We keep hearing the same thing from fruit and vegetable packhouses: people are still lifting full crates off belts onto pallets all day. I'd like us to offer a palletizing robot arm that rides along a raised beam, with its own crate gripper, so one machine can serve several belts and pallets in a row. It takes two crates at a time, end to end, 65 kg for the pair. The crates are 600 x 400 and about 200 high. Their end walls are up to 25 mm thick, with a 104 mm wide hand hole under a 30 mm grip bar. The pallets are 1,200 x 800 x 144 and stand on the floor, with the two rows of crates centred 1.0 and 1.4 m from the middle of the beam. Stacks go up to 1.8 m.

It needs 2.4 m of working travel at 1.5 m/s, and the beam with its legs has to stand within 4.5 m. Keep the whole thing under 1.6 t so that a customer's forklift can place it. They have a concrete floor, 400 V three-phase and 6 bar air. The control cabinet is a separate job. Packhouses are damp and dusty. If the air fails the crates must stay in the gripper, and if the power fails the arm must stay up. Some customers will bring their own tools, so give it the standard ISO 9409-1 flange with the 80 mm bolt circle.

We'd sell about 12 a year. It's a middle-priced machine: it has to pay for itself in a packhouse, but nobody expects the cheapest. You know our shop: we weld and machine, and buy castings from a sand foundry. There's no money for dies or moulds, and the big mill takes nothing longer than 1.8 m.

---

**Where the crates put the joints**

The lowest crate sets the geometry. Its rim is 344 mm above the floor, and with a gripper under it the wrist axis ends up about 0.7 m high. The top of a 1.8 m stack puts the wrist near 2.2 m. The travel already gives one direction, so the arm only has to work in one upright plane across the beam. A turntable under the shoulder would add a sixth axis whose bearing carries the full tipping moment, and it would raise everything. I leave it out; the tool turns instead.

I put the shoulder 1,863 mm above the floor and make the links 1,055 and 1,090 mm. The far floor row, 1.4 m out, then needs the upper arm about 97° forward of upright, inside a range of 20° back to 105° forward. The top layer needs 58 to 84° between the links, inside 35 to 145°. Full stretch is 2.05 m.

I estimate the gripper at 37 kg, so 102 kg hangs on the flange. With the arm stretched level, the load and a 9 kg wrist give 111 × 9.81 × 2.05 = 2.2 kN m at the shoulder. The forearm (76 kg at about 1.3 m) and upper arm (80 kg at about 0.45 m) add 1.3. That makes 3.5 kN m. A cycloidal reducer of 185:1 is good for 4.17 kN m at 10 rpm, which is 60°/s, and its 28 N m motor offers 28 × 185 = 5.2 kN m before losses. The elbow needs about 1.4 kN m; its reducer gives 1.57 at a steady 90°/s. Its motor has 2.5 kW, and 1.4 kN m at 90°/s takes 2.2 before losses, so a full-speed swing at full stretch has to be short. Both reducers have their own main bearings, so they are also the joints.

**A beam that we can't machine**

The arm always leans to one side, so the beam is twisted. A closed box of 400 × 200 × 8 mm on legs 3,360 mm apart twists about 0.24 mrad under 3.5 kN m, which is 0.5 mm at full stretch. An open section would twist hundreds of times as far. Two 100 mm square tubes on top carry the rails, and the trough between them holds the energy chain.

A welded 4 m beam is never straight enough for profile rails, and our mill stops at 1.8 m. So I don't machine it. Each rail stands on two loose steel seats, 1,740 mm long, milled with a kerb for the rail. On the beam they are levelled with jack screws and bedded in 2 mm of epoxy. The rack is bedded the same way, set from the rear rail.

The rails are 300 mm apart. Tipping puts 3.5 / 0.3 / 2 = 5.8 kN on each of the four size 35 blocks, which are rated 49.5 kN. The shoulder's 9.2 kN m peak is more than the machine's weight can hold on feet reaching 650 mm forward (1,300 × 9.81 × 0.65 = 8.3 kN m), so each leg gets four M20 anchors. Their pull has yet to be checked against the customer's slab, whose thickness and grade we must ask for.

For travel, a toothed belt of this length would stretch with every start. A module 4 rack and a 24-tooth pinion on a 10:1 gearbox don't. They give 1.89 kN rated, or about 4 m/s² for some 430 kg and the motor's own inertia. An eccentric behind the gearbox sets the tooth play with the robot complete. At 1.5 m/s those 430 kg carry 484 J, and the spinning motor adds to that; a 1,100 J shock absorber waits at each end.

**Keeping motors off the wrist**

Levelling rods would save a motor, but they need a second set of bars and joints along both links, and they tie the tool to exactly level. I drive the wrist. Two 4.6 kg motors out there would cost 9.2 × 9.81 × 2.05 = 185 N m at the shoulder, so all three forearm motors sit behind the elbow. The elbow motor works through a 2.5:1 bevel pair. The wrist motors drive 35 × 2 mm tube shafts inside the forearm. In the fork, mitre gears and toothed belts take the drives to the wrist axis. A 160:1 strain wave unit levels the tool, and a 100:1 set turns it. The shafts run at up to 4,000 rpm; I estimate whirling at 5,600, which has to be tested.

The turn axis gives 108 N m. Two crates and gripper come to about 14 kg m², so they reach 180°/s in 0.4 s.

Pedestal, upper arm and forearm are sand-cast in A356. At 12 a year a pattern is affordable, and the castings bring hollow sections, thick floors under screws and lugs for the end stops in one piece. A welded steel arm of the same weight would have walls near 4 mm, with hubs to weld in and machine afterwards. Casting asks for 1.2° of draft, 3 mm of stock on machined faces and mouths wide enough to hold the cores. Fork and wrist housing are milled from 6061, because they are full of accurate bores. The solid shafts are turned from C45; most plates are laser-cut.

**Holding a crate with no air**

Suction won't hold an open crate, and side clamps would need air all the time. I use the hand holes. Two hooks stand outside the pair, and two go down inside the walls that meet in the middle. The claws are 98 mm wide in the 104 mm hole. The outer ones reach 35 mm, through a 25 mm wall with 9 to spare. Each hook is shut by a 40 mm cylinder through a toggle that ends 3° past dead centre, so the load can't open it. The hook frame rocks on two pivots, held level by two small cylinders, so that a crate standing high doesn't jam it.

**Cables, building and service**

The cabinet holds all the drives. Motor cables run unbroken from two connectors at the beam's end through a chain in the trough. A second chain has one loop for the shoulder and one for the elbow. At the tool, air hose and valve lead form a coil of two turns.

The beam is welded, painted and anchored first, then seats, rails and rack are set. Carriage, pedestal and shoulder drive follow. Wrist and forearm are built on the bench, and the gripper comes last. It leaves again by four screws from above. The pedestal is screwed down from inside its hood, so it lifts off with the carriage still on the rails. Thirteen plugs serve the grease spaces.

**Against the brief**

- 65 kg of crates: met for holding still at full stretch, 3.5 of 4.17 kN m at the shoulder and 1.4 of 1.57 at the elbow. Starts and stops come on top, so both drives' torque over a working cycle has to be worked out before release, and so has the castings' fatigue.
- Both rows, floor to 1.8 m: met, with 8° left at the shoulder.
- Crate fit: met for the crate itself; there is 50 mm of height for the 30 mm grip bar. With the outer hooks' 35 mm stroke, the inner hooks would sweep up to about 78 mm out from the wall as they shut, through the produce. The slots in their saddles therefore stop them at 20 mm, which is 25° open: they go down nearly 15 mm clear of a 25 mm wall and reach about 40 mm out from it. Those 15 mm are also all that a crate may stand out of place lengthwise; with a 15 mm stroke the claws would land on the wall. The hooks still go 55 mm below the rim, where produce may lie, so full crates are to be tested.
- Travel: met, 2,655 mm between limit switches for the 2,400 asked.
- Length: met, about 4.05 m with the connector housings, which leaves 0.45 m for the cable plugs.
- 1.5 m/s: met, at 2,984 motor rpm; the motor's rating works out at about 3,015, so there is no more to be had at full torque.
- Mass: met by estimate, 1.3 to 1.4 t of the 1.6 allowed.
- Air failure: met by the toggles' geometry, once all four are past dead centre; to be tested.
- Power failure: every axis has a brake; holding to be tested. The shoulder's must hold 3,500 / 185 = 19 N m and the elbow's 1,400 / 390 = 3.6, and the motors have to be ordered with brakes rated above that.
- Flange, 400 V and 6 bar: met, with six M8 on the 80 mm circle round a 50 mm recess, five 400 V motors, and hook cylinders that give their 750 N at 6 bar.
- Damp and dust: the arm's gear spaces are sealed and most steel is painted, blackened or oiled, but rails and rack lie open; to be tested. The motors' protection class must be specified first.
- Price: not costed; parts and hours at 12 a year must be priced and set against the wages saved.

Three weak spots stay open. With a loaded tool turned on its side, the level drive would need an estimated 400 N m against 316 rated; palletizing never asks for that, but a customer's own tool might, and its load could then swing down on someone. So the control has to refuse any move in which tool and load would ask the level drive to hold more than its 316 N m, and it must run no tool until the mass and centre of gravity of tool and load are entered. A tool that needs more takes a larger level drive; customers have yet to be asked. The long shafts, mitre gears and belts are also many parts to set, which is the price of a light wrist. And a hook that jams just short of shut gets several times its cylinder's 750 N through the toggle, so the stress in its pins and links must be worked out, then tested. It may also not have passed dead centre, and would then drop its crate if the air failed. Plain cylinder switches are too coarse for the last 1.3 mm, so each hook cylinder has a position sensor in its groove that repeats within 0.1 mm. It is set on its own finished toggle, to switch 0.9 mm past dead centre; less 0.25 mm for the play at the rod's pin and 0.1 mm for the sensor, at least 0.5 mm is left. The control doesn't lift until all four have switched. This lock and the level drive's limit are fixed conditions for whoever programs the cabinet.

design.py (build123d, millimetres) builds the pieces and their assembly, and ends with product, the parts list, where each made piece names the folder of its shop programs. Part 1 of 7:

FILE: design.py
"""Palletizing robot: a two-link arm with a two-axis wrist and a crate gripper, travelling on a raised beam."""

import math
from functools import cache
from typing import NamedTuple

from build123d import *


# ================================================================ sizes
# ---------------------------------------------------------------- standard parts
G_EIGHTH = 9.73  # ISO 228 air port
PITCH = {3: 0.5, 4: 0.7, 5: 0.8, 6: 1, 8: 1.25, G_EIGHTH: 0.907, 10: 1.5, 12: 1.75, 16: 2, 17: 1, 18: 1, 22: 1.5, 45: 1.5}  # M17 and larger are fine threads
CORE = {3: 2.5, 4: 3.3, 5: 4.2, 6: 5, 8: 6.8, G_EIGHTH: 8.8, 10: 8.5, 12: 10.2, 16: 14, 18: 17, 22: 20.5}
CLEAR = {3: 3.4, 4: 4.5, 5: 5.5, 6: 6.6, 8: 9, 10: 11, 12: 13.5, 16: 17.5}
HEAD = {3: 5.5, 4: 7, 5: 8.5, 6: 10, 8: 13, 10: 16, 12: 18, 16: 24}  # ISO 4762
COUNTERBORE = {4: 8, 5: 10, 6: 11, 8: 15, 10: 18, 12: 20}
SOCKET = {3: 2.5, 4: 3, 5: 4, 6: 5, 8: 6, 10: 8, 12: 10, 16: 14}
CONE = 2.24  # ISO 10642 head, in diameters
DRILL_POINT = 0.3  # its length, in diameters
KEYS = {3: (3, 1.8), 4: (4, 2.5), 5: (5, 3), 6: (6, 3.5), 8: (7, 4), 10: (8, 5)}  # DIN 6885: width, and its height and depth in the shaft
BORE_CLIPS = {35: (37, 1.5), 42: (44.5, 1.75), 47: (49.5, 1.75)}  # DIN 472: groove and thickness
SHAFT_CLIPS = {10: (9.6, 1), 11: (10.5, 1), 15: (14.3, 1), 16: (15.2, 1)}  # DIN 471
SMALL_WASHERS = {10: (10.5, 18, 1.6), 12: (13, 20, 2)}  # ISO 7092
CLIP_PLAY, KEY_PLAY = 0.1, 0.3
NIP = 0.2  # what clamps a bearing's ring stands so far off its own seat
LEAD_IN = 0.5
EDGE_BREAK = 0.3  # of the cut edges that a hand meets; on laser-cut and sawn pieces too long for the tumbler they are brushed so by hand
SLIP = 0.04  # comes off a spigot or shaft that slides into its seat
TIGHT = 0.03  # comes off the seat of a pressed bearing or dowel
SNUG = 0.02  # the same for a small bearing: the middle of N7
DOWEL_LAND = 1 / 4  # of a relieved dowel, in diameters; it takes 0.08 of error in its distance from the round one
COLLAR, COLLAR_SEAT = (4, 2), (5, 2.3)  # over the pin's diameter, and height: a relieved dowel's collar is caught between the two pieces
FLOAT = 1  # end play where a welded, sawn or warm length meets a machined one
PILOT_PLAY = 0.15  # of a reducer in its milled seat
GAP = 0.1  # between the fixed and the moving part of a bought unit
DRAFT, STOCK, CORE_R = 1.2, 3, 3  # of the sand castings, which come from the foundry heat-treated to T6
TAPER = math.tan(math.radians(DRAFT))
UP, DOWN, LEFT, RIGHT, FRONT, BACK = (0, 0, 1), (0, 0, -1), (-1, 0, 0), (1, 0, 0), (0, -1, 0), (0, 1, 0)
ON, UNDER = (Align.CENTER, Align.CENTER, Align.MIN), (Align.CENTER, Align.CENTER, Align.MAX)


class Bearing(NamedTuple):
    bore: float
    outside: float
    width: float


BEVEL_BEARING = Bearing(15, 35, 15.9)  # 3202-2RS
ELBOW_BEARING = Bearing(20, 42, 16)  # 3004-2RS
SPINDLE_BEARING = Bearing(20, 42, 12)  # 7004-B-2RS
HUB_BEARING = Bearing(30, 47, 9)  # 61906-2RS
TOP_BEARING = Bearing(15, 32, 9)  # 6002-2RS
STEADY_BEARING = Bearing(15, 35, 11)  # 6202-2RS
IDLER = Bearing(12, 28, 8)  # 6001-2RS, two side by side
PIVOT_BEARING = Bearing(50, 72, 12)  # 61910-2RS
TOOL_BEARING = Bearing(60, 90, 13)  # crossed rollers

# ---------------------------------------------------------------- pose and ranges
SHOULDER_ANGLE = 17.5  # upper arm, forward of upright
FOREARM_ANGLE = 44  # forearm, forward of hanging
SHOULDER_LIMITS = (-20, 105)
ELBOW_LIMITS = (35, 145)  # between the links
WRIST_LIMIT, TURN_LIMIT = 100, 180

# ---------------------------------------------------------------- beam and legs
BEAM_START, BEAM_LENGTH = -3000, 4000
BEAM_END = BEAM_START + BEAM_LENGTH
BOX_W, BOX_H, BOX_WALL, CORNER = 400, 200, 8, 16
TUBE, TUBE_WALL = 100, 10
# The welded beam is not machined. Each seat is milled loose, levelled on jack screws to 0.03 against its neighbours, and bedded in epoxy; the rack is set from the rear rail and bedded likewise.
RAIL_SEAT, KERB, BED = (60, 9), 3, 2  # a rail stands against the kerb that is left when its seat is milled so deep
SEAT_LENGTH, SEAT_SCREWS = 1740, 22  # the seats are in lengths that the gantry's table takes
JACKS, JACK_PITCH, JACK_SPAN, JACK_L = 4, 560, 47, 10  # pairs of jack screws in each seat
PACKING, PACKING_PITCH, PACKING_COUNT = (TUBE - CORNER, 60, 6), 150, 27
LEG_WALL, LEG_LENGTH, LEG_INSET = 6, 734, 320
FOOT_LENGTH, FOOT_FRONT, CAP_T = 1000, -650, 4
SOLE = (520, 140, 20)
ANCHOR_PITCH, ANCHOR_HOLE = 465, 22  # M20 floor anchors
HEAD_PLATE, HEAD_T, PAD_T = (480, 320), 15, 20
END_T, END_H, VENT = 8, 310, 10
LEG_Z = SOLE[2] + BOX_H
BOX_Z = LEG_Z + LEG_LENGTH + HEAD_T + PAD_T
TROUGH_Z, TROUGH_Y = BOX_Z + BOX_H, BOX_W / 2 - TUBE
TUBE_Z = TROUGH_Z + PACKING[2] + TUBE
RAIL_Z, RAIL_Y = TUBE_Z + BED + RAIL_SEAT[1], (BOX_W - TUBE) / 2
LEG_XS = (BEAM_START + LEG_INSET, BEAM_END - LEG_INSET)
LEG_SCREWS, LEG_WASHER = ((-190, 0, 190), (-132, 132)), (17, 30, 3)
STOP_BLOCK, STOP_ROOF, STOP_X, STOP_SCREWS, STOP_SINK = (80, 60, 125), 14, 60, ((-24, 24), (-17, 17)), 85  # at the beam's start
ABSORBER_D, ABSORBER_L, ABSORBER_X, ABSORBER_ROD, ABSORBER_STROKE, LOCK_RING = 45, 300, 565, 20, 75, (56, 10)  # at its far end
ABSORBER_BLOCK, ABSORBER_BLOCK_X = (80, 60), 670
START_ABSORBER_L, START_ABSORBER_Z, RESERVE = 150, TUBE_Z - 40, 5  # in the trough; so much of its stroke is left when the buffer meets the stop block
FLAG, FLAG_Z, OVERRUN = (140, 25, 40), TUBE_Z - 18, 120  # a limit switch meets its flag so far before the end; an absorber takes the 540 J of full speed
INLET, INLET_CUT, INLET_PITCH, INLET_ZS, INLET_FLANGE = (140, 43, 28), (112, 35), (130, 32), (220, 284), 4  # 24 B bulkhead housings
INLET_LEVERS, INLET_LEVER_T, INLET_LEVER_H, INLET_PIVOTS = (154, 57), 3, 12, 56  # over both locking levers, which stay 7 clear of their neighbours

# size 35 rails and slim blocks
RAIL_LENGTH, RAIL_W, RAIL_H, RAIL_PITCH, RAIL_SINK = 3480, 34, 29, 80, 11
RAIL_FLANK = ((RAIL_W / 2, 0), (RAIL_W / 2, 8), (12.5, 12), (12.5, 17), (RAIL_W / 2, 21), (RAIL_W / 2, 26), (14, RAIL_H))
RAIL_MIDDLE = 1860  # from the beam's start
BLOCK_L, BLOCK_STEEL, BLOCK_W, BLOCK_H, BLOCK_GAP, BLOCK_PITCH, BLOCK_THREAD = 112, 80, 70, 48, 7.5, 50, 12
BLOCK_XS = (-50, 330)
DATUM_DOWEL, DATUM_PROUD = (8, 24), 9  # two of these in the carriage plate stand against the rear blocks' ground flanks

# rack and pinion
MODULE, PINION_TEETH, BACKLASH, PRESSURE_ANGLE = 4, 24, 0.2, 20
TOOTH_PITCH = math.pi * MODULE
RACK, RACK_TEETH, RACK_HOLE_Y, RACK_SINK = 39, 250, 12, 11
LEDGE, LEDGE_LENGTH, BED_KERB = (50, 20), 3140, 8  # the bed also fills the gap between rack and tube, and takes the teeth's thrust
RACK_Y, RACK_Z = BED_KERB - TROUGH_Y, RAIL_Z - 36.5
RACK_LENGTH = RACK_TEETH * TOOTH_PITCH
RACK_PITCH, RACK_SCREWS = 10 * TOOTH_PITCH, RACK_TEETH // 10
DRIVE_X, DRIVE_Y = 60, RACK_Y + RACK - MODULE + MODULE * PINION_TEETH / 2
RACK_START = DRIVE_X - 227 * TOOTH_PITCH
PINION_FACE, PINION_LENGTH, PINION_HUB, PINION_BORE, PINION_KEY = 35, 60, 56, 32, 10
GEARBOX, GEARBOX_D, GEARBOX_H, GEARBOX_PILOT, GEARBOX_CIRCLE = 130, 116, 125, 110, 145
GEARBOX_FLANGE, GEARBOX_TOP, GEARBOX_NOSE, GEARBOX_COLLAR, GEARBOX_INPUT, GEARBOX_RATIO = 12, 22, 41.5, 44, 56, 10
END_WASHER = (50, 8)
# The gearbox slides toward the rack in an oblong seat; an eccentric behind its flange sets the backlash and takes the teeth's thrust.
MESH_RANGE, MESH_CAM, MESH_THROW, MESH_FLATS = 1, (26, 18), 1.5, 22

# ---------------------------------------------------------------- carriage and pedestal
PLATE_X, PLATE_HALF, PLATE_T, PLATE_R, PLATE_SINK = (-108, 412), 187, 19, 6, 9
DECK = RAIL_Z + BLOCK_H + PLATE_T
SHOULDER_Z = 490
FACE_X, SEAT_X, SLAB_X, TOE_X, SEAT_D = -108, -110, -60, 385, 302
HOOD_Z, HOOD_WALL, HOOD_EDGE, HOOD_ROOT = 505, 29, 5, 12
FOOT_FLANGE, FOOT_GAP = 48, 115
SLOPE = ((TOE_X, 108), (305, 170), (240, 240), (182, 325), (135, 430), (100, 540), (55, 715))  # x, z of the open side's rim
TRUSS_Z, TRUSS_HALF, TRUSS_RIB, TRUSS_DEEP, TRUSS_R, TRUSS_DRAFT = (108, 286), 168, 18, 32, 12, 10
FOOT_SCREWS, FOOT_SEAT, FOOT_DOWELS = ((25, 100, 180, 255), (-137, 137)), 39, ((62, -146), (218, 146))  # the screws go in from inside the hood
FOOT_DOWEL = (12, 32)  # one is round and one relieved
FOOT_WASHER, BACK_FACE, BACK_FACE_T = (13, 24, 2.5), 100, 14  # a disc cutter makes the washers' seats from the gap between the feet
BUFFER, BUFFER_Y, BUFFER_Z, STUD = (50, 50), RAIL_Y, 18, 15
TRAVEL = (BEAM_START + STOP_X + STOP_BLOCK[0] / 2 - FACE_X + BUFFER[1], ABSORBER_X - PLATE_X[1])
ABSORBER_Z = DECK - PLATE_T / 2
ABSORBER_RISE = ABSORBER_Z - TUBE_Z
STRIKER, STRIKER_X, STRIKER_Y, STRIKER_SCREWS = (60, 40), -60, TROUGH_Y - ABSORBER_RISE, (13, 41)
STRIKER_L = DECK - PLATE_T - START_ABSORBER_Z + ABSORBER_ROD / 2
SENSOR_XS, SENSOR_Y, SENSOR_LENGTH, SENSOR_Z = (-30, 10, 320), 86, 80, TUBE_Z + 6  # home, left limit, right limit
FLAG_XS = [end + x + way * (OVERRUN - FLAG[0] / 2) for end, x, way in zip(TRAVEL, SENSOR_XS[1:], (1, -1))]
JUNCTION, JUNCTION_AT, JUNCTION_WALL, JUNCTION_LUG = (80, 120, 60), (225, 15), 3, 16
GLAND, GLAND_PITCH = (20, 20), 36  # M16: across flats, and long
BRACKET_T, BRACKET_R, BRACKET_H, BRACKET_LEG, BRACKET_X = 6, 6, 110, 45, 340
TAG_HOLE, TAG_W, TAG_T, TAG_END, TAG_TUBE, TAG_BORE, TAG_BARREL = 6.4, 10, 1.7, 18, 5.5, 3.8, 8
BEAM_EARTH, CARRIAGE_EARTH = (-84, 240), (290, -85)
STRAP_D, STRAP_BAND, STRAP_W, STRAP_TAB, STRAP_EAR, STRAP_AT = 40, 2.8, 15, 2, 10, (210, 220)  # holds the arm's cables on the pedestal's rear wall


class Chain(NamedTuple):
    """An energy chain; it bends in x, y and is wide along z."""
    width: float
    height: float
    pitch: float
    side: float
    bar: float


BEAM_CHAIN, ARM_CHAIN = Chain(100, 45, 56, 6, 4), Chain(48, 34, 36, 4, 3)
CHAIN_Y, CHAIN_SCREWS, CHAIN_FIXED_X, CHAIN_LOOP_X, CHAIN_TAB, END_LINKS, LYING_LINKS = 20, 60, -1400, 640, 30, 3, 7
CHAIN_MOVING_X = BRACKET_X + BRACKET_LEG
CHAIN_R = (DECK + BRACKET_H - TROUGH_Z) / 2
CHAIN_GUIDE = (2200, 5, 40)  # the lower run lies between two of these strips
WRAP_R, WRAP_START, WRAP_END, WRAP_SCREWS = 118, 30, 185, (40, 108, 175)  # degrees from the motors round the front
CARRIER_D, CARRIER_BULGE, CARRIER_FOOT_Z, CARRIER_ANGLE = 42, (505, 200), 310, 215  # the bulge: behind the upper arm, and along it; the angle: where its loose links lie on the disc
# The arm's chain is screwed to a bracket on the upper arm, so that each joint has a loop of its own; with the arm forward, the shoulder's loop lies on a saddle, 90 over the motor.
SHOULDER_LINKS, RUN_LINKS, ELBOW_LINKS = 28, 12, 19
RUN_R, RUN_CENTRE, RUN_END, RUN_SCREWS, RUN_W = 300, (170, 360), 90, (11, 52, 86), 50  # behind the upper arm, and along it; degrees from the rear toward the elbow
RUN_START = RUN_END - math.degrees(RUN_LINKS * ARM_CHAIN.pitch / RUN_R)
STAY_T, STAY_R, STAY_ANGLE, STAY_FOOT, STAY_SPAN, STAY_SCREWS = 6, 9, 60, (30, 105), (510, 600), ((45, 75), (525, 585))  # the bracket's foot and web
RAMP_W, RAMP_T, RAMP_Z, RAMP_R, RAMP_ANGLE = 56, 4, 510, 150, 115  # the saddle
CONDUIT_D, CONDUIT_CLAMPS, CLAMP_PAD = 17, ((84, 55, -230), (77, 55, -520), (71, 55, -800)), 26  # hose and lead go down the forearm's far side, on cast pads
CHEEK_CLAMP, CLAMP_SPACER = (22.5, 110), (6.4, 17, 3)  # the conduit ends on the far cheek, whence hose and lead cross the level axis at its middle
HOSE_D, WRIST_CLAMP, GRIPPER_CLAMP = 12, (-1, -105), (85, 80)  # they are clamped again on each side of the turn axis
COIL_R, COIL_ZS = 80, (-155, -175)  # between those clamps they are formed to a coil of two turns, whose radius goes from 64 to 107 as the tool turns


class Cycloid(NamedTuple):
    """A two-stage cycloidal reducer with three crankshafts and its own angular contact bearings; z runs from the flange's seat to the output."""
    flange: float
    flange_t: float
    body: float
    pilot: float
    pilot_l: float
    output: float
    output_z: float
    spigot: float
    circle: float
    screw: int
    screws: int
    outer: tuple  # screws of one group on the output: size, radius, angles
    inner: tuple
    dowel: tuple
    ratio: int
    hub: float  # of the input gear: diameter, end, bore, bore's depth, key
    hub_z: float
    bore: float
    bore_l: float
    key: int


SHOULDER_GEAR = Cycloid(295, 25, 253, 248, 30, 224, 85, 60, 274, 12, 18, (10, 100, (-28, -14, 0, 14, 28)), (12, 75, (-11, 11)), (12, 75, (24,)), 185, 50, -86, 32, 55, 10)
ELBOW_GEAR = Cycloid(238, 18, 202, 202, 20, 152, 84, 40, 220, 10, 12, (12, 64, (-25, 0, 25)), (12, 41, (0,)), (12, 53, (12.5,)), 156, 30, -32, 16, 30, 5)
SPIGOT_H, OUTPUT_PROUD, OUTPUT_THREAD, GROUP_ANGLES = 4, 8, 22, (30, 150, 270)
OUTPUT_DOWEL = 32  # the spigot centres the arm, one relieved dowel clocks it, and the screws' friction carries the torque


class Servo(NamedTuple):
    """A servo motor with brake and encoder; z runs from the flange's face to the rear."""
    size: float
    length: float
    flange_t: float
    pilot: float
    circle: float
    screw: int
    shaft: float
    shaft_l: float
    key: int
    key_l: float
    cap: float
    cap_l: float
    plug_way: int  # the plugs point to the rear (1) or to the flange (-1)
    plug_side: float = 0  # of the power socket


TRAVEL_MOTOR = Servo(130, 190, 12, 110, 145, 8, 24, 50, 8, 40, 72, 36, -1)
SHOULDER_MOTOR = Servo(155, 304, 14, 130, 165, 10, 32, 58, 10, 50, 72, 62, 1)
ELBOW_MOTOR = Servo(90, 208, 10, 80, 100, 6, 19, 40, 6, 28, 66, 24, -1)
WRIST_MOTOR = Servo(80, 204, 10, 70, 90, 6, 14, 30, 5, 20, 0, 28, -1, -12)  # square cap
SHIELD_L, PILOT_L, BRAKE_L, ROTOR_SHARE, STATOR_SHARE = 16, 3, 30, 0.45, 0.8
POWER_PLUG, ENCODER_PLUG, PLUG_THREAD, PLUG_ROOM = (23, 26, 52), (12, 16, 40), 8, 6  # thread, diameter, length: M23 and M12 round plugs
ADAPTER_D, ADAPTER_T, ADAPTER_HUB, ADAPTER_L, ADAPTER_CIRCLE, ADAPTER_PILOT, ADAPTER_ROOM = 240, 14, 190, 60, 218, 196, 150
INPUT_SEAL, ADAPTER_WEB, ADAPTER_PLUG_Z, PLUG_L, PLUG_SINK = (50, 72, 8), 24, 27, 8, 1

# ---------------------------------------------------------------- upper arm: z runs from the shoulder to the elbow
UPPER_LENGTH, SHOULDER_R, ELBOW_R, WAIST_BLEND = 1055, 172, 117, 260
ARM_OUT, ARM_IN, ARM_WALL, ARM_EDGE, ARM_INNER_EDGE, ARM_PARTING = -241, -113, 12, 42, 12, -129
ARM_RIBS, RIB_T, RIB_H = (380, 720), 12, 18
SHOULDER_MOUTH, ELBOW_MOUTH, BOSS_MARGIN = 304, 208, 5
HUB_FLOOR, FLOOR_MARGIN, FLOOR_RUN_OUT, FLOOR_FILLET = 36, 15, 96, 4  # each hub's bosses stand on a thick floor, which reaches past the reducer's output and then tapers into the wall
SHOULDER_SINK, ELBOW_SINK = 18, 24


class Stop(NamedTuple):
    """A pad or buffer whose seat lies on a spoke of the joint; a cast dog of the upper arm meets it flat, just outside the controller's range."""
    angle: float  # of the spoke, from z toward y
    reach: float  # from the joint to the pad's middle
    x: float
    way: int  # the pad stands toward larger (1) or smaller (-1) angles
    length: float
    met: float  # the joint's angle when they meet


STOP_MARGIN, DOG_R = 2, 5
# Shoulder: each buffer takes the 430 J of full speed with 70 kN. The rear one stands on a steel block and meets a horn of the hub; the forward one stands on a lug of the hood and meets the horn's finger
ARM_BUFFER = (50, 45)
REAR_STOP, FORWARD_STOP = Stop(139, 206, -137, -1, ARM_BUFFER[1], SHOULDER_LIMITS[0] - STOP_MARGIN), Stop(-26, 242, -85, 1, ARM_BUFFER[1], SHOULDER_LIMITS[1] + STOP_MARGIN)
SHOULDER_BLOCK, SHOULDER_BLOCK_SCREWS, STOP_DOWEL, STOP_DOWEL_PROUD = (60, 55, 55), (30, 28), (16, 40), 24
HOOD_LUG = ((0, 180), (0, 268), (-22, 268), (-62, 180))  # across and along its spoke
HORN_R, HORN_TIP, HORN_ROOT, HORN_SLOPE, HORN_SPAN, HORN_WALL_R = 282, 276, 148, 24, (40, 115), 25  # the hub's wall is thicker over this span, and rounded at its ends
FINGER_X, FINGER_FACE, FINGER_BACK = -62, (218, 267), (260, 271)

# ---------------------------------------------------------------- forearm: z runs back from the elbow
FOREARM_LENGTH, SHAFT_X, SHAFT_Y, FORK_TOP = 1090, 30, 40, 160
FOREARM_END = FORK_TOP - FOREARM_LENGTH
FOREARM_ROWS = (  # z, x from, x to, y from, y to, edge radius on the arm's side and on the far side
    (0, -111, 84, -128, 128, 4, 42),
    (-120, -107, 82, -114, 121, 18, 41),
    (-300, -93, 77, -90, 112, 34, 38),
    (-600, -77, 70, -56, 106, 34, 34),
    (FOREARM_END, -63, 63, -22, 102, 27, 27))
FOREARM_WALL = 10
ELBOW_SEAT_X, ELBOW_RING_X, ELBOW_WELL = -80, -50, 240
SIDE_SEAT_X, SIDE_BOSS, SIDE_BOSS_X, SIDE_BORE, SIDE_CIRCLE = 86, 136, 64, 90, 112
PAD_Z, PAD_UNDER, PAD_FOOT, PAD_X, PAD_STEP, PAD_Y, WING_X, WING_Y, PAD_R = 122, 96, 30, -74, 14, (-102, 84), 82, -63, 8
SPIGOT, SPIGOT_R, SPIGOT_L, SOCKET_L = (104, 96), 18, 68, 80
SPIGOT_PLAY = 0.2  # comes off the wrist's spigot, so that its shoulder seats and its countersunk screws centre it
SPIGOT_ROWS, SPIGOT_PITCH, SPIGOT_SEAT, SPIGOT_SINK, SPIGOT_SPOT = (56, 18), 56, 61, 12, 16
HOUSING_H, HOUSING_X, BELT_ROOM, BELT_ROOM_H = 50, 102, 47, 40
HOUSING_SCREWS, HOUSING_DOWELS, HOUSING_SINK = ((-64, -9), (28, 73), (68, 70), (38, -52)), ((2, -88), (48, 73)), 8
SMALL_DOWEL = (8, 20)  # under the motor housing and in each cheek of the fork, one is round and one relieved
MOTOR_Z = PAD_Z + HOUSING_H
DISC_R, DISC_T = 132, 6
DISC_TAB, DISC_TAB_R, DISC_TAB_ANGLE, DISC_BEND = (30, 64), 145, 36, 9  # the cables are tied to it where they leave the chain
# Elbow stops: each pad takes the 270 J of full speed with 36 kN. One stands on a steel segment that is let into the forearm's rim, the other on a lug of its rear flank
SKEW = math.degrees(math.atan2(SHAFT_Y, FOREARM_LENGTH))  # of the line to the wrist axis
STOP_PAD, STOP_PAD_X = (30, 40, 40), -95
STRETCH_STOP = Stop(-20, 157, STOP_PAD_X, 1, STOP_PAD[2], ELBOW_LIMITS[1] + STOP_MARGIN + SKEW)
FOLD_STOP = Stop(135, 192, STOP_PAD_X, -1, STOP_PAD[2], ELBOW_LIMITS[0] - STOP_MARGIN + SKEW)
SEGMENT_RS, SEGMENT_ANGLE, SEGMENT_HEAD, SEGMENT_SCREWS, SEGMENT_SINK, SEGMENT_THREAD = (128, 148), 68, 42, ((148, 13), (163, 32)), 11, 29
TENON, TENON_R, TENON_RELIEF, STOP_BOSS_Y = 20, 120.5, 13, -45
FLANK_LUG = ((0, 150), (0, 215), (12, 217), (70, 222))  # across and along its spoke
DOG_X, DOG_WALL, DOG_MARGIN = -82, 22, 15

# elbow drive
ELBOW_MOTOR_X, COLUMN_D, COLUMN_Z, PINION_WAY, PINION_FLOOR = 56, 54, -25, 38, 25
# The pinion runs in two angular contact bearings, back to back. A nut clamps each shaft's stack; one shim under it sets the gear's tooth contact, and one under the circlip leaves no end play.
SPINDLE_Z, SPINDLE_COLLAR, SPACER_L, SPACER_WALL, SPINDLE_END = 58, 24, 16, 3, 14
PINION_SHIM, WHEEL_SHIM, CLIP_SHIM = (20, 28, 1), (20, 26, 2), (30, 42, 1.1)
SHAFT_NUT, RELIEF = (17, 28, 5), (15.4, 2)  # KM3, and the groove behind its thread
CHAMBER_X, CHAMBER_BOSS, CHAMBER_BOSS_X, CHAMBER_PORTS = 55, 106, 51, 75  # the bevel pair runs in a closed chamber, a third full of fluid grease NLGI 00
CAP_FLANGE, CAP_BOSS, CAP_L, CAP_BORE, CAP_BEARING_Z = 20, 60, 40, 36, 8
END_CAP, COLLAR_D = (42, 7), 30
ELBOW_SEAL = (COLLAR_D, 42, 7)
# A cover shuts the reducer's back and carries the elbow shaft's second bearing; two channels in it lead to the fill and drain plugs in the forearm's flanks.
BACK_COVER_T, BACK_COVER_SPIGOT, BACK_COVER_BOSS, BACK_COVER_CIRCLE = 10, 3, (54, 9), 176
HUB_CLIP_BOSS_H = 5  # the cover's boss stands out so far at the back, for that bearing's circlip
BACK_CHANNEL, BACK_CHANNEL_R, BACK_PORT_Y = (10, 4), 56, 127
O_RING, O_RING_GROOVE = (198, 2), (198.9, 6, 8.7)  # root, from, to
ELBOW_SLEEVE, WRIST_SLEEVE, SLEEVE_ROOM = (40, 60), (32, 45), 4  # bellows couplings

# belts and bevel gears
BELT_PITCH, BELT_BACK, BELT_LAND, GROOVE_PLAY = 5, 1.17, 0.57, 0.12  # 5M
MOTOR_BELT_W, CHEEK_BELT_W, BELT_PLAY = 9, 15, 2
BELT_TOOTH = ((0.58, 1.94), (1.07, 1.61), (1.44, 0.97), (1.8, 0))
PULLEY_TEETH, PULLEY_FLANGE, PULLEY_RIM, PULLEY_HUB, PULLEY_BORE = 24, 1.5, 2.5, (28, 9), 10
HUB_PULLEY_W, PULLEY_W = MOTOR_BELT_W + BELT_PLAY, CHEEK_BELT_W + BELT_PLAY
PULLEY_R = PULLEY_TEETH * BELT_PITCH / (2 * math.pi)
MOTOR_BELT_TEETH, CHEEK_BELT_TEETH, MOTOR_BELT_Z, MOTOR_BELT_SPAN, CROSS_Z = 72, 69, 151, 115, 105
# Each belt goes on slack, and an idler on its back makes it taut: in the cheeks by turning its eccentric bush, under the motors by sliding it in a slot.
MOTOR_IDLER, CHEEK_IDLER, IDLER_THROW, IDLER_HEAD, IDLER_FLATS = 64, 38, 1.5, (17, 2.5), 15  # the first two: along the belt
SLOT_WASHER, SLOT_NUT = (5.3, 10, 1), (8, 4.7)
IDLER_SLOT, IDLER_SLOT_X, IDLER_ROOM = 6, (-40, 3), 32  # the slot's end, and how far it runs on past the idler
SIGHT, SIGHT_X = 10, -14  # through this slit in the housing's front the belt is seen and led onto the motor's pulley
TURN_MOTOR_Y = SHAFT_Y - math.sqrt(MOTOR_BELT_SPAN ** 2 - (2 * SHAFT_X) ** 2)


class Bevel(NamedTuple):
    """A spiral bevel gear; z runs from the apex."""
    module: float
    teeth: int
    mate: int
    face: float
    back: float
    hub: float
    bore: float
    pin: float  # height of the cross pin, or 0 for a keyway


MITRE = Bevel(1.5, 18, 18, 6, 24, 22, 12, 19.5)
ELBOW_PINION = Bevel(2, 16, 40, 12, 54, 22, 12, 48)
ELBOW_WHEEL = Bevel(2, 40, 16, 12, 36, 32, 20, 0)
PIN_D, BEVEL_BACKLASH, WHEEL_FRONT, WHEEL_KEY, GEAR_SEAT_Z = 4, 0.12, 13.5, 6, 11
LONG_TUBE, SHAFT_ZS = (35, 2), (FORK_TOP + SPIGOT_L - FOREARM_LENGTH, 100)  # it runs at 4000 rpm at most; between top and steady bearing it would whirl at 5600
END_HUB, END_FLANGE, END_L, END_PLAY = (20, 24), 3, 40, 0.3  # of the end that is welded into the tube
END_BORE, END_PIN, END_SEAT, BEVEL_COLLAR, TOP_WAY = 12, 15, 30, 19, 27
PIN_L, PIN_WALL, PIN_SLOT, PIN_CHAMFER = 20, 0.8, 0.48, 0.75  # ISO 8752

# ---------------------------------------------------------------- wrist
FORK_R, FORK_IN, FORK_OUT, FORK_EDGE, SHOULDER_FLAT, SHOULDER_DROP, BROW = 70, 56, 115, 20, 66, 20, (7, 12)
SCOOP = ((26, 80), (FORK_R, 126))  # y, z of the bridge's underside
FORK_SCREWS, FORK_DOWELS, FORK_SINK = ((-50, 128), (50, 128), (-29, 142), (29, 142)), ((-32, 108), (32, 108)), 20  # y, z
MITRE_ROOM, MITRE_WEB, SHOULDER_BORE = 36, 12, 31
# Each of the three mitre pairs runs in a closed room, a third full of fluid grease NLGI 00, with a fill and a drain plug.
BRIDGE_FILL, BRIDGE_DRAIN = (83.5, 143.5), 0.15  # radius and angle of the fills on the front brow; the drains' share of the way up the rear scoop
WRIST_PORT_X, WRIST_FILL_ANGLE, WRIST_DRAIN_Z = 10, 20, -24  # in the housing's back
RECESS_X, RECESS_R, COVER_R, COVER_T, COVER_BLEND = 91, 24, (41, 31), 3, 30
COVER_SCREWS = [(way * y, z) for y, z in ((19, -31), (36, -6), (28, 26), (27, 58), (27, 92), (19, 124)) for way in (-1, 1)]
PULLEY_X, PULLEY_END, CROSS_BEARING_X, PINION_BEARING_Z, SHAFT_WAY = 92, 113.5, 59, 130, 20
LEVEL_D, LEVEL_X, LEVEL_CASE_L, LEVEL_OUTPUT, LEVEL_OUTPUT_X = 126, -85, 42, 96, -35
LEVEL_CIRCLE, LEVEL_OUT_CIRCLE, LEVEL_SPIGOT, LEVEL_RATIO = 116, 54, 30, 160
LEVEL_ANGLES = range(36, 325, 24)  # of the case's screws; the gap is for the belt
HOUSING_HALF, BARREL_R, BARREL_EDGE, SNOUT_Z, SNOUT_T = 55, 69.5, 4, -146, 10
SNOUT_ROWS = ((0, BARREL_R, BARREL_EDGE), (-25, BARREL_R, 6), (-50, 69, 19), (-75, 68, 39), (-100, 67, 50), (SNOUT_Z + SNOUT_T, 66, 52))  # z, half depth, edge radius
SNOUT_SCREWS = ((-24, -50), (24, -50), (-24, 50), (24, 50), (0, -56), (0, 56))
WEB_X, HOUSING_MOUTH, TRUNNION_D, TRUNNION_T, TRUNNION_CIRCLE, TRUNNION_COLLAR, INPUT_BEARING_X, PIVOT_BEARING_X = -23, 72, 100, 10, 86, 56, 29, 58
WAVE_BEARING_Z, WAVE_ROOM, WAVE_ROOM_Z, PLUG_Y, PLUG_Z = -39, 66, -70, 68.5, -72
# size 25 strain wave set
SPLINE_D, SPLINE_W, SPLINE_CIRCLE, CUP_D, CUP_WALL, CUP_DEEP, CUP_BOSS, CUP_BORE, CUP_CIRCLE, CUP_T = 85, 10, 75, 63.5, 0.8, 21.8, 40, 20, 30, 5
WAVE_HUB, WAVE_RISE, WAVE_BORE, WAVE_KEY, TURN_RATIO = 25, 5.2, 11, 4, 100
TOOL_BEARING_Z, CUP_Z, CLAMP_T, HUB_D, HUB_CIRCLE, HUB_PILOT, HUB_SINK = -133, -113, 3, 68, 38, 24, 27
SPLINE_Z = CUP_Z + CUP_DEEP
NECK, FLANGE_D, FLANGE_T, FLANGE_Z, FLANGE_CIRCLE, FLANGE_PILOT, FLANGE_RECESS = 70, 100, 12, -182, 80, 50, 6  # ISO 9409-1-80-6-M8
TOOL_SEAL, SEAL_SHOULDER = (NECK, 85, 7), 80

# ---------------------------------------------------------------- gripper: z from the wrist axis
CRATE_LENGTH, CRATE_WALL, HAND_HOLE, CRATE_PLAY, CLAW_PLAY = 600, 25, 104, 1, 3  # the thickest end wall that it takes, and the hand hole's width; crates go in pairs, end to end
TOOL_PLATE, TOOL_PLATE_SCREWS = (190, 130, 8), (160, 100)
GRIP_Z = FLANGE_Z - TOOL_PLATE[2]
HEAD_HALF, HEAD_LENGTH, GRIP_T, SKIRT, PIVOT_Z, TIP_R = 115, 510, 8, 42, GRIP_Z - 85, 19
GRIP_TUBE, GRIP_WALL, GRIP_CORNER, GRIP_LENGTH, GRIP_IN = 50, 3, 6, 1280, 55
PIVOT_D, PIVOT_HEAD, SLEEVE_D, SLEEVE_PROUD, LASER_PLAY = 16, (24, 4), 24, 1.5, 0.2
HOLD_Y, HOLD_D, HOLD_L, HOLD_NOSE, HOLD_BORE, HOLD_STROKE = 234, 38, 114, 18, 32, 25
AIR_SIZE, AIR_L, AIR_BORE, AIR_PITCH, AIR_ROD, AIR_NOSE, AIR_PORT, PISTON_T, STROKE = 54, 80, 40, 38, 12, 7, 9, 10, 35
MIDDLE_STROKE = 20  # the slots in the middle saddles end it there, so that these hooks go down close to the wall; with 15 their claws would land on it
HOOK_T, HOOK_R, HOOK_OFFSET, HOOK_TOP, HOOK_EDGE, HOOK_DROP, HOOK_W, HOOK_NOTCH = 4, 4, 10, 28, 74, 90, (240, 320), (116, 49)
HINGE_YS = CRATE_LENGTH + CRATE_PLAY - HOOK_OFFSET, CRATE_WALL - HOOK_OFFSET  # the end hooks stand outside the pair, the middle hooks inside the two walls that meet
CLAW_W, CLAW_LEAD = HAND_HOLE - 2 * CLAW_PLAY, 10
END_REACH, MIDDLE_REACH = CRATE_WALL + CLAW_LEAD, CRATE_WALL - 2  # a lone crate meets the other middle blade before it leaves its end claw
HINGE_Z, HINGE_D, E_CLIP, E_CLIP_X = PIVOT_Z - 47, 10, (8, 16, 1), GRIP_IN + 0.6
SADDLE_T, SADDLE_R, SADDLE_TOP, SADDLE_SPAN, EAR_R, EAR_W, EAR_CORNER, RIM_Z = 4, 4, 37, (-12, 48), 12, 39, 12, -36  # a crate's rim may come up to RIM_Z under the hinge
# Each hook is shut by a toggle, whose links end past dead centre with the piston on its cover: no load opens it, with air or without
ROD_OFFSET, LEVER_R, LINK_L, PAST_CENTRE = 20, 20, 25, 3
LUG_T, LUG_X, LUG_R, LUG_RIB, LEVER_PIN, LEVER_PIN_L, LINK_T, LINK_W = 6, 37.5, 11, (10, 3), 8, 100, 6, 16
SLIDER, SLIDER_T, SLIDER_X, EYE_D, EYE_TAIL, EYE_THREAD = 15, 5, 50.4, 16, 10, 11  # the sliders pass the links' thrust to the saddle, and keep it off the rod
LINK_X = LUG_X + LUG_T + FLOAT / 2
VALVE, VALVE_Y, VALVE_SCREWS = (90, 60, 30), 140, 76
HOSE_NOTCH, HOSE_HOLE = (100, 14), 12
HOSE_BEND = 28  # the hoses to the cylinder next to the valves lie in bows of this radius or more, which follow the frame as it rocks
GROMMET, GROMMET_LIP, GROMMET_Y = (14, 20), 2, 135  # bore and hole
FITTING = (13, 18, 17, 6)  # push-in elbow: body, height, reach, hose
SKIRT_OVER = GRIP_Z - SKIRT - PIVOT_Z
TILT = math.degrees(math.atan2(SKIRT_OVER, HEAD_LENGTH / 2) - math.asin(GRIP_TUBE / 2 / math.hypot(SKIRT_OVER, HEAD_LENGTH / 2)))


# ================================================================ places and features that many pieces share
def at(point, z=UP, x=None):
    """A place whose z points the given way."""
    return Plane(origin=point, x_dir=x or (UP if abs(Vector(z).X) > 0.9 else RIGHT), z_dir=z).location


def ring(centre, diameter, count, start=0):
    return [centre * Rot(0, 0, start + k * 360 / count) * Pos(diameter / 2, 0, 0) for k in range(count)]


def grid(xs, ys, z, way=UP):
    return [at((x, y, z), way) for x in xs for y in ys]


def both(pitch):
    return -pitch / 2, pitch / 2


def row(count, pitch, middle=0):
    return [middle + (k - (count - 1) / 2) * pitch for k in range(count)]


def sunk(places, depth):
    return [p * Pos(0, 0, -depth) for p in places]


def within(frames, places):
    return [f * p for f in (frames if isinstance(frames, list) else [frames]) for p in places]


def radial(x, z, r, angle):
    """A place r from an axis along x at that height, facing away from it; the angle runs from +y over the top."""
    return Pos(x, 0, z) * Rot(angle, 0, 0) * at((0, r, 0), BACK)


def polar(r, degrees):
    return r * math.cos(math.radians(degrees)), r * math.sin(math.radians(degrees))


def mirrored(half):
    """A whole outline from its half on +x."""
    return [*half, *((-x, y) for x, y in reversed(half) if x)]


class Holes(NamedTuple):
    """Like holes; each place lies in the mouth with z pointing out."""
    places: list
    d: float
    depth: float
    thread: float = 0
    thread_depth: float = 0
    head: float = 0
    sink: float = 0
    cone: float = 0
    reamed: bool = False
    through: bool = False

    @property
    def head_depth(self):
        return self.sink - DRILL_POINT * (self.head - self.cone) * bool(self.cone)


def tapped(places, size, depth, through=False):
    return Holes(places, CORE[size], depth if through else depth + math.ceil(3 * PITCH[size]), size, depth, through=through)


def drilled(places, d, depth, through=True):
    return Holes(places, d, depth, through=through)


def reamed(places, d, depth, through=False):
    return Holes(places, d, depth, reamed=True, through=through)


def dowel_pairs(holes):
    """The first hole of each pair takes a round dowel; the second takes a relieved one, and has a seat for its collar."""
    return {"dowels": holes._replace(places=holes.places[::2]),
            "diamond pins": holes._replace(places=holes.places[1::2], head=round(holes.d) + COLLAR_SEAT[0], sink=COLLAR_SEAT[1])}


def grease_ports(places, depth):
    return Holes(places, CORE[G_EIGHTH], depth, G_EIGHTH, PLUG_SINK + PLUG_L + 4, through=True)


def counterbored(places, size, depth, sink):
    return Holes(places, CLEAR[size], depth, head=COUNTERBORE[size], sink=sink, through=True)


def countersunk(places, size, depth, head=0, sink=0):
    """With a head, the cone lies sunk in the point of a drill of that size."""
    return Holes(places, CLEAR[size], depth, head=head, sink=sink, cone=CONE * size, through=True)


def drill(*groups):
    """Cuts groups of holes in the piece that is being built."""
    cutters = []
    for g in groups:
        mouth = [(g.head / 2, 0), (g.head / 2, -g.head_depth)] * bool(g.head) + [(g.cone / 2, -g.sink)] * bool(g.cone)
        mouth += [(g.thread / 2, 0), (g.thread / 2, -g.thread_depth)] * bool(g.thread)
        start = -g.sink - g.thread_depth - (g.cone - g.d) / 2 * bool(g.cone)
        shank = [(g.d / 2, start), (g.d / 2, -g.depth)] * (start > -g.depth)
        cutter = Solid.revolve(Face(Wire.make_polygon([(r, 0, z) for r, z in [(0, 0), *mouth, *shank, (0, -g.depth)]])), 360, Axis.Z)
        cutters += [cutter.moved(p) for p in g.places]
    add(cutters, mode=Mode.SUBTRACT)


def stepped(start, *steps, bore=False):
    """r, z of a shaft or bore whose steps (diameter, end) follow one another from start. Each edge that stands out has a lead-in."""
    way, points = 1 if bore else -1, []
    for k, (d, end) in enumerate(steps):
        leads = [min(LEAD_IN, max(way * (steps[n][0] - d) / 4, 0)) if 0 <= n < len(steps) else LEAD_IN for n in (k - 1, k + 1)] if d else (0, 0)
        points += [(d / 2 + way * leads[0], start), (d / 2, start + leads[0])][not leads[0]:]
        points += [(d / 2, end - leads[1]), (d / 2 + way * leads[1], end)][not leads[1]:]
        start = end
    return points


class Turned(NamedTuple):
    """A turned piece about z; grooves are (root diameter, from, to, on diameter)."""
    outside: list
    inside: list = ()
    grooves: tuple = ()


def half_section(piece):
    inside = piece.inside or [(0, piece.outside[0][1]), (0, piece.outside[-1][1])]
    with BuildSketch(Plane.XZ) as section:
        Polygon(*piece.outside, *reversed(inside), align=None)
        for root, low, high, d in piece.grooves:
            with Locations(((root + d) / 4, (low + high) / 2)):
                Rectangle(abs(d - root) / 2, high - low, mode=Mode.SUBTRACT)
    return section.sketch


def clip_groove(clips, d, z, way=1):
    """The groove of a circlip that bears on what ends at z."""
    root, thick = clips[d]
    return (root, *sorted((z, z + way * (thick + CLIP_PLAY))), d)


class Seat(NamedTuple):
    """A milled round seat: the place lies in its mouth, the steps are (diameter, depth), the grooves as on a turned piece."""
    place: Location
    steps: tuple
    grooves: tuple = ()


def bore(*seats):
    """Cuts seats, each with a lead-in, in the piece that is being built."""
    for seat in seats:
        wall, top = [(0, 0), (seat.steps[0][0] / 2 + LEAD_IN, 0)], LEAD_IN
        for d, depth in seat.steps:
            wall, top = wall + [(d / 2, -top), (d / 2, -depth)], depth
        cutter = Solid.revolve(Face(Wire.make_polygon([(r, 0, z) for r, z in [*wall, (0, -top)]])), 360, Axis.Z)
        for root, low, high, _ in seat.grooves:
            cutter = cutter.fuse(Solid.make_cylinder(root / 2, high - low, Plane.XY.offset(low)))
        add(cutter.moved(seat.place), mode=Mode.SUBTRACT)


class Key(NamedTuple):
    """A parallel key on the +x side of a shaft along z."""
    shaft: float
    width: int
    length: float
    z: float

    @property
    def place(self):
        return at((self.shaft / 2 - KEYS[self.width][1], 0, self.z), RIGHT)


def key_seat(*keys):
    for key in keys:
        with BuildSketch(Plane(key.place)) as slot:
            SlotOverall(key.length, key.width)
        extrude(slot.sketch, KEYS[key.width][0], mode=Mode.SUBTRACT)


def keyway_top(d, width):
    return d / 2 + KEYS[width][0] - KEYS[width][1] + KEY_PLAY


def keyway(d, width, low, high):
    """A hub's bore with its keyway toward +x."""
    with BuildSketch(Plane.XY.offset(low)) as way:
        Circle(d / 2)
        Rectangle(keyway_top(d, width), width, align=(Align.MIN, Align.CENTER))
    extrude(way.sketch, high - low, mode=Mode.SUBTRACT)


def cross_pin(d, z):
    return drilled([at((0, d / 2, z), BACK)], PIN_D, d)


def box_section(w, h, wall, r):
    with BuildSketch(Plane.YZ) as section:
        RectangleRounded(w, h, r)
        RectangleRounded(w - 2 * wall, h - 2 * wall, r - wall, mode=Mode.SUBTRACT)
    return section.sketch


def break_edges(*faces):
    """Chamfer the edges of these faces of the piece that is being built."""
    chamfer([edge for face in faces for edge in face.edges()], EDGE_BREAK)


def break_cut_edges(sheet, thickness):
    """The same for a bent sheet, whose cut faces are those no wider than it is thick."""
    cut = [e for f in sheet.faces() if 2 * f.area < thickness * f.outer_wire().length for e in f.edges()]
    chamfer([e for e in sheet.edges() if cut.count(e) == 1], EDGE_BREAK)


def end_faces(piece, axis=Axis.Z):
    """Its first and last face along an axis."""
    faces = piece.faces().sort_by(axis)
    return faces[0], faces[-1]


def half_tooth(teeth, module, backlash, r):
    """Half the angle of an involute tooth at radius r, in radians."""
    pressure = math.radians(PRESSURE_ANGLE)
    roll = math.acos(min(teeth * module / 2 * math.cos(pressure) / r, 1))
    return (math.pi / 2 - backlash / module) / teeth + math.tan(pressure) - pressure - math.tan(roll) + roll


# ================================================================ bought parts
def hex_socket(across, top, depth):
    with BuildSketch(Plane.XY.offset(top)) as socket:
        RegularPolygon(across / 2, 6, major_radius=False)
    extrude(socket.sketch, -depth, mode=Mode.SUBTRACT)


@cache
def make_cap_screw(d, length):
    with BuildPart() as screw:
        revolve(half_section(Turned([(0.42 * d, -length), (d / 2, 0.08 * d - length), (d / 2, 0), (HEAD[d] / 2, 0), (HEAD[d] / 2, 0.9 * d), (0.45 * HEAD[d], d)])), Axis.Z)
        hex_socket(SOCKET[d], d, 0.55 * d)
    return screw.part


@cache
def make_countersunk_screw(d, length):
    with BuildPart() as screw:
        revolve(half_section(Turned([(0.42 * d, -length), (d / 2, 0.08 * d - length), (d / 2, (1 - CONE) * d / 2), (CONE * d / 2, 0)])), Axis.Z)
        hex_socket(0.64 * d, 0, 0.44 * d)
    return screw.part


@cache
def make_set_screw(d, length):
    with BuildPart() as screw:
        revolve(half_section(Turned([(0.38 * d, -length), (d / 2, 0.12 * d - length), (d / 2, 0)])), Axis.Z)
        hex_socket(d / 2, 0, 0.4 * length)
    return screw.part


@cache
def make_nut(d, across, height):
    with BuildPart() as nut:
        with BuildSketch():
            RegularPolygon(across / 2, 6, major_radius=False)
            Circle(d / 2, mode=Mode.SUBTRACT)
        extrude(amount=height)
    return nut.part


@cache
def make_dowel(d, length):
    with BuildPart() as pin:
        Cylinder(d / 2, length, align=ON)
        chamfer(pin.edges().filter_by(GeomType.CIRCLE), d / 10)
    return pin.part

@cache
def make_diamond_pin(d, length, collar=False):
    """Its lower half touches only on two lands, at +y and -y."""
    with BuildPart() as pin:
        revolve(half_section(Turned(stepped(0, (d - SLIP, length / 2)))), Axis.Z)
        with BuildSketch():
            Polygon(*mirrored([(DOWEL_LAND * d / 2, -d / 2), (d / 3, 0), (DOWEL_LAND * d / 2, d / 2)]), align=None)
        extrude(amount=length / 2, mode=Mode.INTERSECT)
        revolve(half_section(Turned(stepped(length / 2, *[(d + COLLAR[0], length / 2 + COLLAR[1])] * collar, (d, length)))), Axis.Z)
    return pin.part


@cache
def make_spring_pin():
    with BuildPart() as pin:
        Cylinder(PIN_D / 2, PIN_L, align=UNDER)
        chamfer(pin.edges().filter_by(GeomType.CIRCLE), PIN_CHAMFER, PIN_WALL / 2)
        Hole(PIN_D / 2 - PIN_WALL)
        Box(PIN_SLOT, PIN_D, PIN_L, align=(Align.CENTER, Align.MAX, Align.MAX), mode=Mode.SUBTRACT)
    return pin.part


@cache
def make_key(width, length):
    with BuildPart() as key:
        with BuildSketch():
            SlotOverall(length, width)
        extrude(amount=KEYS[width][0])
    return key.part


@cache
def make_ring(inside, outside, thick):
    with BuildPart() as washer:
        Cylinder(outside / 2, thick, align=ON)
        if inside:
            Hole(inside / 2)
    return washer.part


@cache
def make_circlip(d, in_bore=False):
    root, thick = (BORE_CLIPS if in_bore else SHAFT_CLIPS)[d]
    with BuildPart() as clip:
        with BuildSketch():
            Circle(root / 2 if in_bore else root / 2 + 0.07 * (d + 10))
            Circle(0.44 * d if in_bore else root / 2, mode=Mode.SUBTRACT)
            Rectangle(d, d / 8, align=(Align.MIN, Align.CENTER), mode=Mode.SUBTRACT)
        extrude(amount=thick)
    return clip.part


@cache
def make_e_clip():
    groove, outside, thick = E_CLIP
    with BuildPart() as clip:
        with BuildSketch():
            Circle(outside / 2)
            Circle(groove / 2, mode=Mode.SUBTRACT)
            Rectangle(outside, 0.84 * groove, align=(Align.MIN, Align.CENTER), mode=Mode.SUBTRACT)
        extrude(amount=thick)
    return clip.part


@cache
def make_inner_ring(b):
    return make_ring(b.bore, b.bore + 0.32 * (b.outside - b.bore), b.width)


@cache
def make_outer_ring(b):
    """With its balls or rollers and both seals."""
    inside, seal = (b.bore + 0.32 * (b.outside - b.bore) + GAP) / 2, (b.outside - 0.3 * (b.outside - b.bore)) / 2
    with BuildPart() as race:
        revolve(half_section(Turned([(seal, 0), (b.outside / 2, 0), (b.outside / 2, b.width), (seal, b.width)],
                                    [(seal, 3 * GAP), (inside, 3 * GAP), (inside, b.width - 3 * GAP), (seal, b.width - 3 * GAP)])), Axis.Z)
    return race.part


@cache
def make_lip_seal(shaft, outside, width):
    r, rim, wall = shaft / 2, outside / 2, width / 5
    with BuildPart() as seal:
        with BuildSketch(Plane.XZ):
            Polygon((r + wall, 0), (rim, 0), (rim, width), (rim - wall, width), (rim - wall, wall), (r + 2 * wall, wall), (r + 2 * wall, width - wall), (r + wall / 2, width - wall), (r, width - 2 * wall), align=None)
        revolve(axis=Axis.Z)
    return seal.part


@cache
def make_o_ring(inside, cord):
    with BuildPart() as seal:
        Torus((inside + cord) / 2, cord / 2)
    return seal.part


@cache
def make_buffer(d, height, stud):
    with BuildPart() as buffer:
        Cylinder(d / 2, height, align=ON)
        fillet(buffer.faces().sort_by(Axis.Z)[-1].edges(), d / 10)
        Cylinder(stud / 2, STUD, align=UNDER)
    return buffer.part


# ---------------------------------------------------------------- guides, rack, switches and housings
RAIL_HOLES = counterbored(grid(row(2 * SEAT_SCREWS, RAIL_PITCH), [0], RAIL_H), 8, RAIL_H, RAIL_SINK)
BLOCK_HOLES = tapped(grid(both(BLOCK_PITCH), both(BLOCK_PITCH), BLOCK_H), 8, BLOCK_THREAD)
RACK_HOLES = counterbored(grid(row(RACK_SCREWS, RACK_PITCH, RACK_LENGTH / 2), [RACK_HOLE_Y], RACK), 10, RACK, RACK_SINK)
INLET_HOLES = drilled(grid(both(INLET_PITCH[0]), both(INLET_PITCH[1]), INLET_FLANGE), CLEAR[4], INLET_FLANGE)
JUNCTION_HOLES = drilled(grid(both(JUNCTION[0] - JUNCTION_LUG), both(JUNCTION[1] + JUNCTION_LUG), JUNCTION_WALL), CLEAR[6], JUNCTION_WALL)
BOX_GLANDS = dict(zip(("control", "valves", "air in", "air out"), grid(both(GLAND_PITCH), both(GLAND_PITCH), JUNCTION[2])))
SWITCH_GLANDS = [at((way * JUNCTION[0] / 2, y, GLAND_PITCH), (way, 0, 0)) for way, y in ((-1, GLAND_PITCH), (-1, 0), (1, GLAND_PITCH))]


@cache
def make_rail():
    with BuildPart() as rail:
        with BuildSketch(Plane.YZ):
            Polygon(*mirrored(RAIL_FLANK), align=None)
        extrude(amount=RAIL_LENGTH / 2, both=True)
        drill(RAIL_HOLES)
    return rail.part


@cache
def make_runner_block():
    with BuildPart() as block:
        with Locations((0, 0, BLOCK_GAP)):
            Box(BLOCK_STEEL, BLOCK_W, BLOCK_H - BLOCK_GAP, align=ON)
            Box(BLOCK_L, BLOCK_W - 2, BLOCK_H - BLOCK_GAP - 1, align=ON)  # end caps and wipers
        with BuildSketch(Plane.YZ):
            Polygon(*mirrored(RAIL_FLANK), align=None)
            offset(amount=SLIP, kind=Kind.INTERSECTION)
        extrude(amount=BLOCK_L, both=True, mode=Mode.SUBTRACT)
        drill(BLOCK_HOLES)
    return block.part


@cache
def make_rack():
    """Its back lies on y = 0; each end is the middle of a gap."""
    lean, line = math.tan(math.radians(PRESSURE_ANGLE)), RACK - MODULE
    root, tip = (TOOTH_PITCH / 4 - 1.25 * MODULE * lean, line - 1.25 * MODULE), (TOOTH_PITCH / 4 + MODULE * lean, RACK)
    tooth = (root, tip, (TOOTH_PITCH - tip[0], tip[1]), (TOOTH_PITCH - root[0], root[1]))
    with BuildPart() as rack:
        with BuildSketch():
            Polygon((0, root[1]), (0, 0), (RACK_LENGTH, 0), (RACK_LENGTH, root[1]), *reversed([(k * TOOTH_PITCH + x, y) for k in range(RACK_TEETH) for x, y in tooth]), align=None)
        extrude(amount=RACK)
        drill(RACK_HOLES)
    return rack.part


@cache
def make_absorber(length):
    with BuildPart() as body:
        revolve(half_section(Turned(stepped(0, (ABSORBER_D, length)))), Axis.Z)
        with Locations((0, 0, ABSORBER_ROD)):
            Cylinder(0.75 * ABSORBER_ROD, ABSORBER_STROKE + PISTON_T, align=ON, mode=Mode.SUBTRACT)
            Cylinder((ABSORBER_ROD + GAP) / 2, ABSORBER_ROD, align=UNDER, mode=Mode.SUBTRACT)
    return body.part


@cache
def make_absorber_rod():
    with BuildPart() as rod:
        revolve(half_section(Turned(stepped(-ABSORBER_STROKE, (ABSORBER_ROD, ABSORBER_ROD), (1.5 * ABSORBER_ROD - GAP, ABSORBER_ROD + PISTON_T)))), Axis.Z)
    return rod.part


@cache
def make_lock_ring(d, outside, thick):
    with BuildPart() as nut:
        with BuildSketch():
            Circle(outside / 2)
            Circle(d / 2, mode=Mode.SUBTRACT)
            with PolarLocations(outside / 2, 4):  # for the hook spanner
                Rectangle(thick / 2, 0.6 * thick, mode=Mode.SUBTRACT)
        extrude(amount=thick)
    return nut.part


@cache
def make_earth_tag():
    """The wire leaves along +x."""
    with BuildPart() as tag:
        with BuildSketch():
            Circle(TAG_W / 2)
            Rectangle(TAG_W / 2 + GAP, TAG_W, align=(Align.MIN, Align.CENTER))
            Circle(TAG_HOLE / 2, mode=Mode.SUBTRACT)
        extrude(amount=TAG_T)
        for x, width, height, r in ((TAG_W / 2, TAG_W, TAG_T, TAG_T / 5), (TAG_END - TAG_BARREL, TAG_TUBE, TAG_TUBE, TAG_TUBE / 2 - SLIP / 2)):
            with BuildSketch(Plane.YZ.offset(x)):
                RectangleRounded(width, height, r, align=(Align.CENTER, Align.MIN))
        loft()
        with Locations(at((TAG_END, 0, TAG_TUBE / 2), RIGHT)):
            Cylinder(TAG_TUBE / 2, TAG_BARREL, align=UNDER)
            Cylinder(TAG_BORE / 2, TAG_BARREL, align=UNDER, mode=Mode.SUBTRACT)
    return tag.part


def clamp_screw(d):
    return Pos(d / 2 + STRAP_EAR, 0)


@cache
def make_cable_clamp(d):
    """The cables run along y."""
    with BuildPart() as clamp:
        with BuildSketch(Plane.XZ):
            Rectangle(d / 2 + STRAP_EAR + STRAP_W / 2, STRAP_TAB, align=Align.MIN)
            with Locations((0, d / 2 + STRAP_BAND)):
                Circle(d / 2 + STRAP_BAND)
                Circle(d / 2, mode=Mode.SUBTRACT)
        extrude(amount=STRAP_W / 2, both=True)
        drill(drilled([clamp_screw(d) * Pos(0, 0, STRAP_TAB)], CLEAR[6], STRAP_TAB))
    return clamp.part


@cache
def make_grommet():
    bore_d, hole = GROMMET
    with BuildPart() as grommet:
        revolve(half_section(Turned(stepped(-GROMMET_LIP, (hole + 2 * GROMMET_LIP, GRIP_T + GROMMET_LIP)), stepped(-GROMMET_LIP, (bore_d, GRIP_T + GROMMET_LIP), bore=True), ((hole, 0, GRIP_T, hole + 2 * GROMMET_LIP),))), Axis.Z)
    return grommet.part
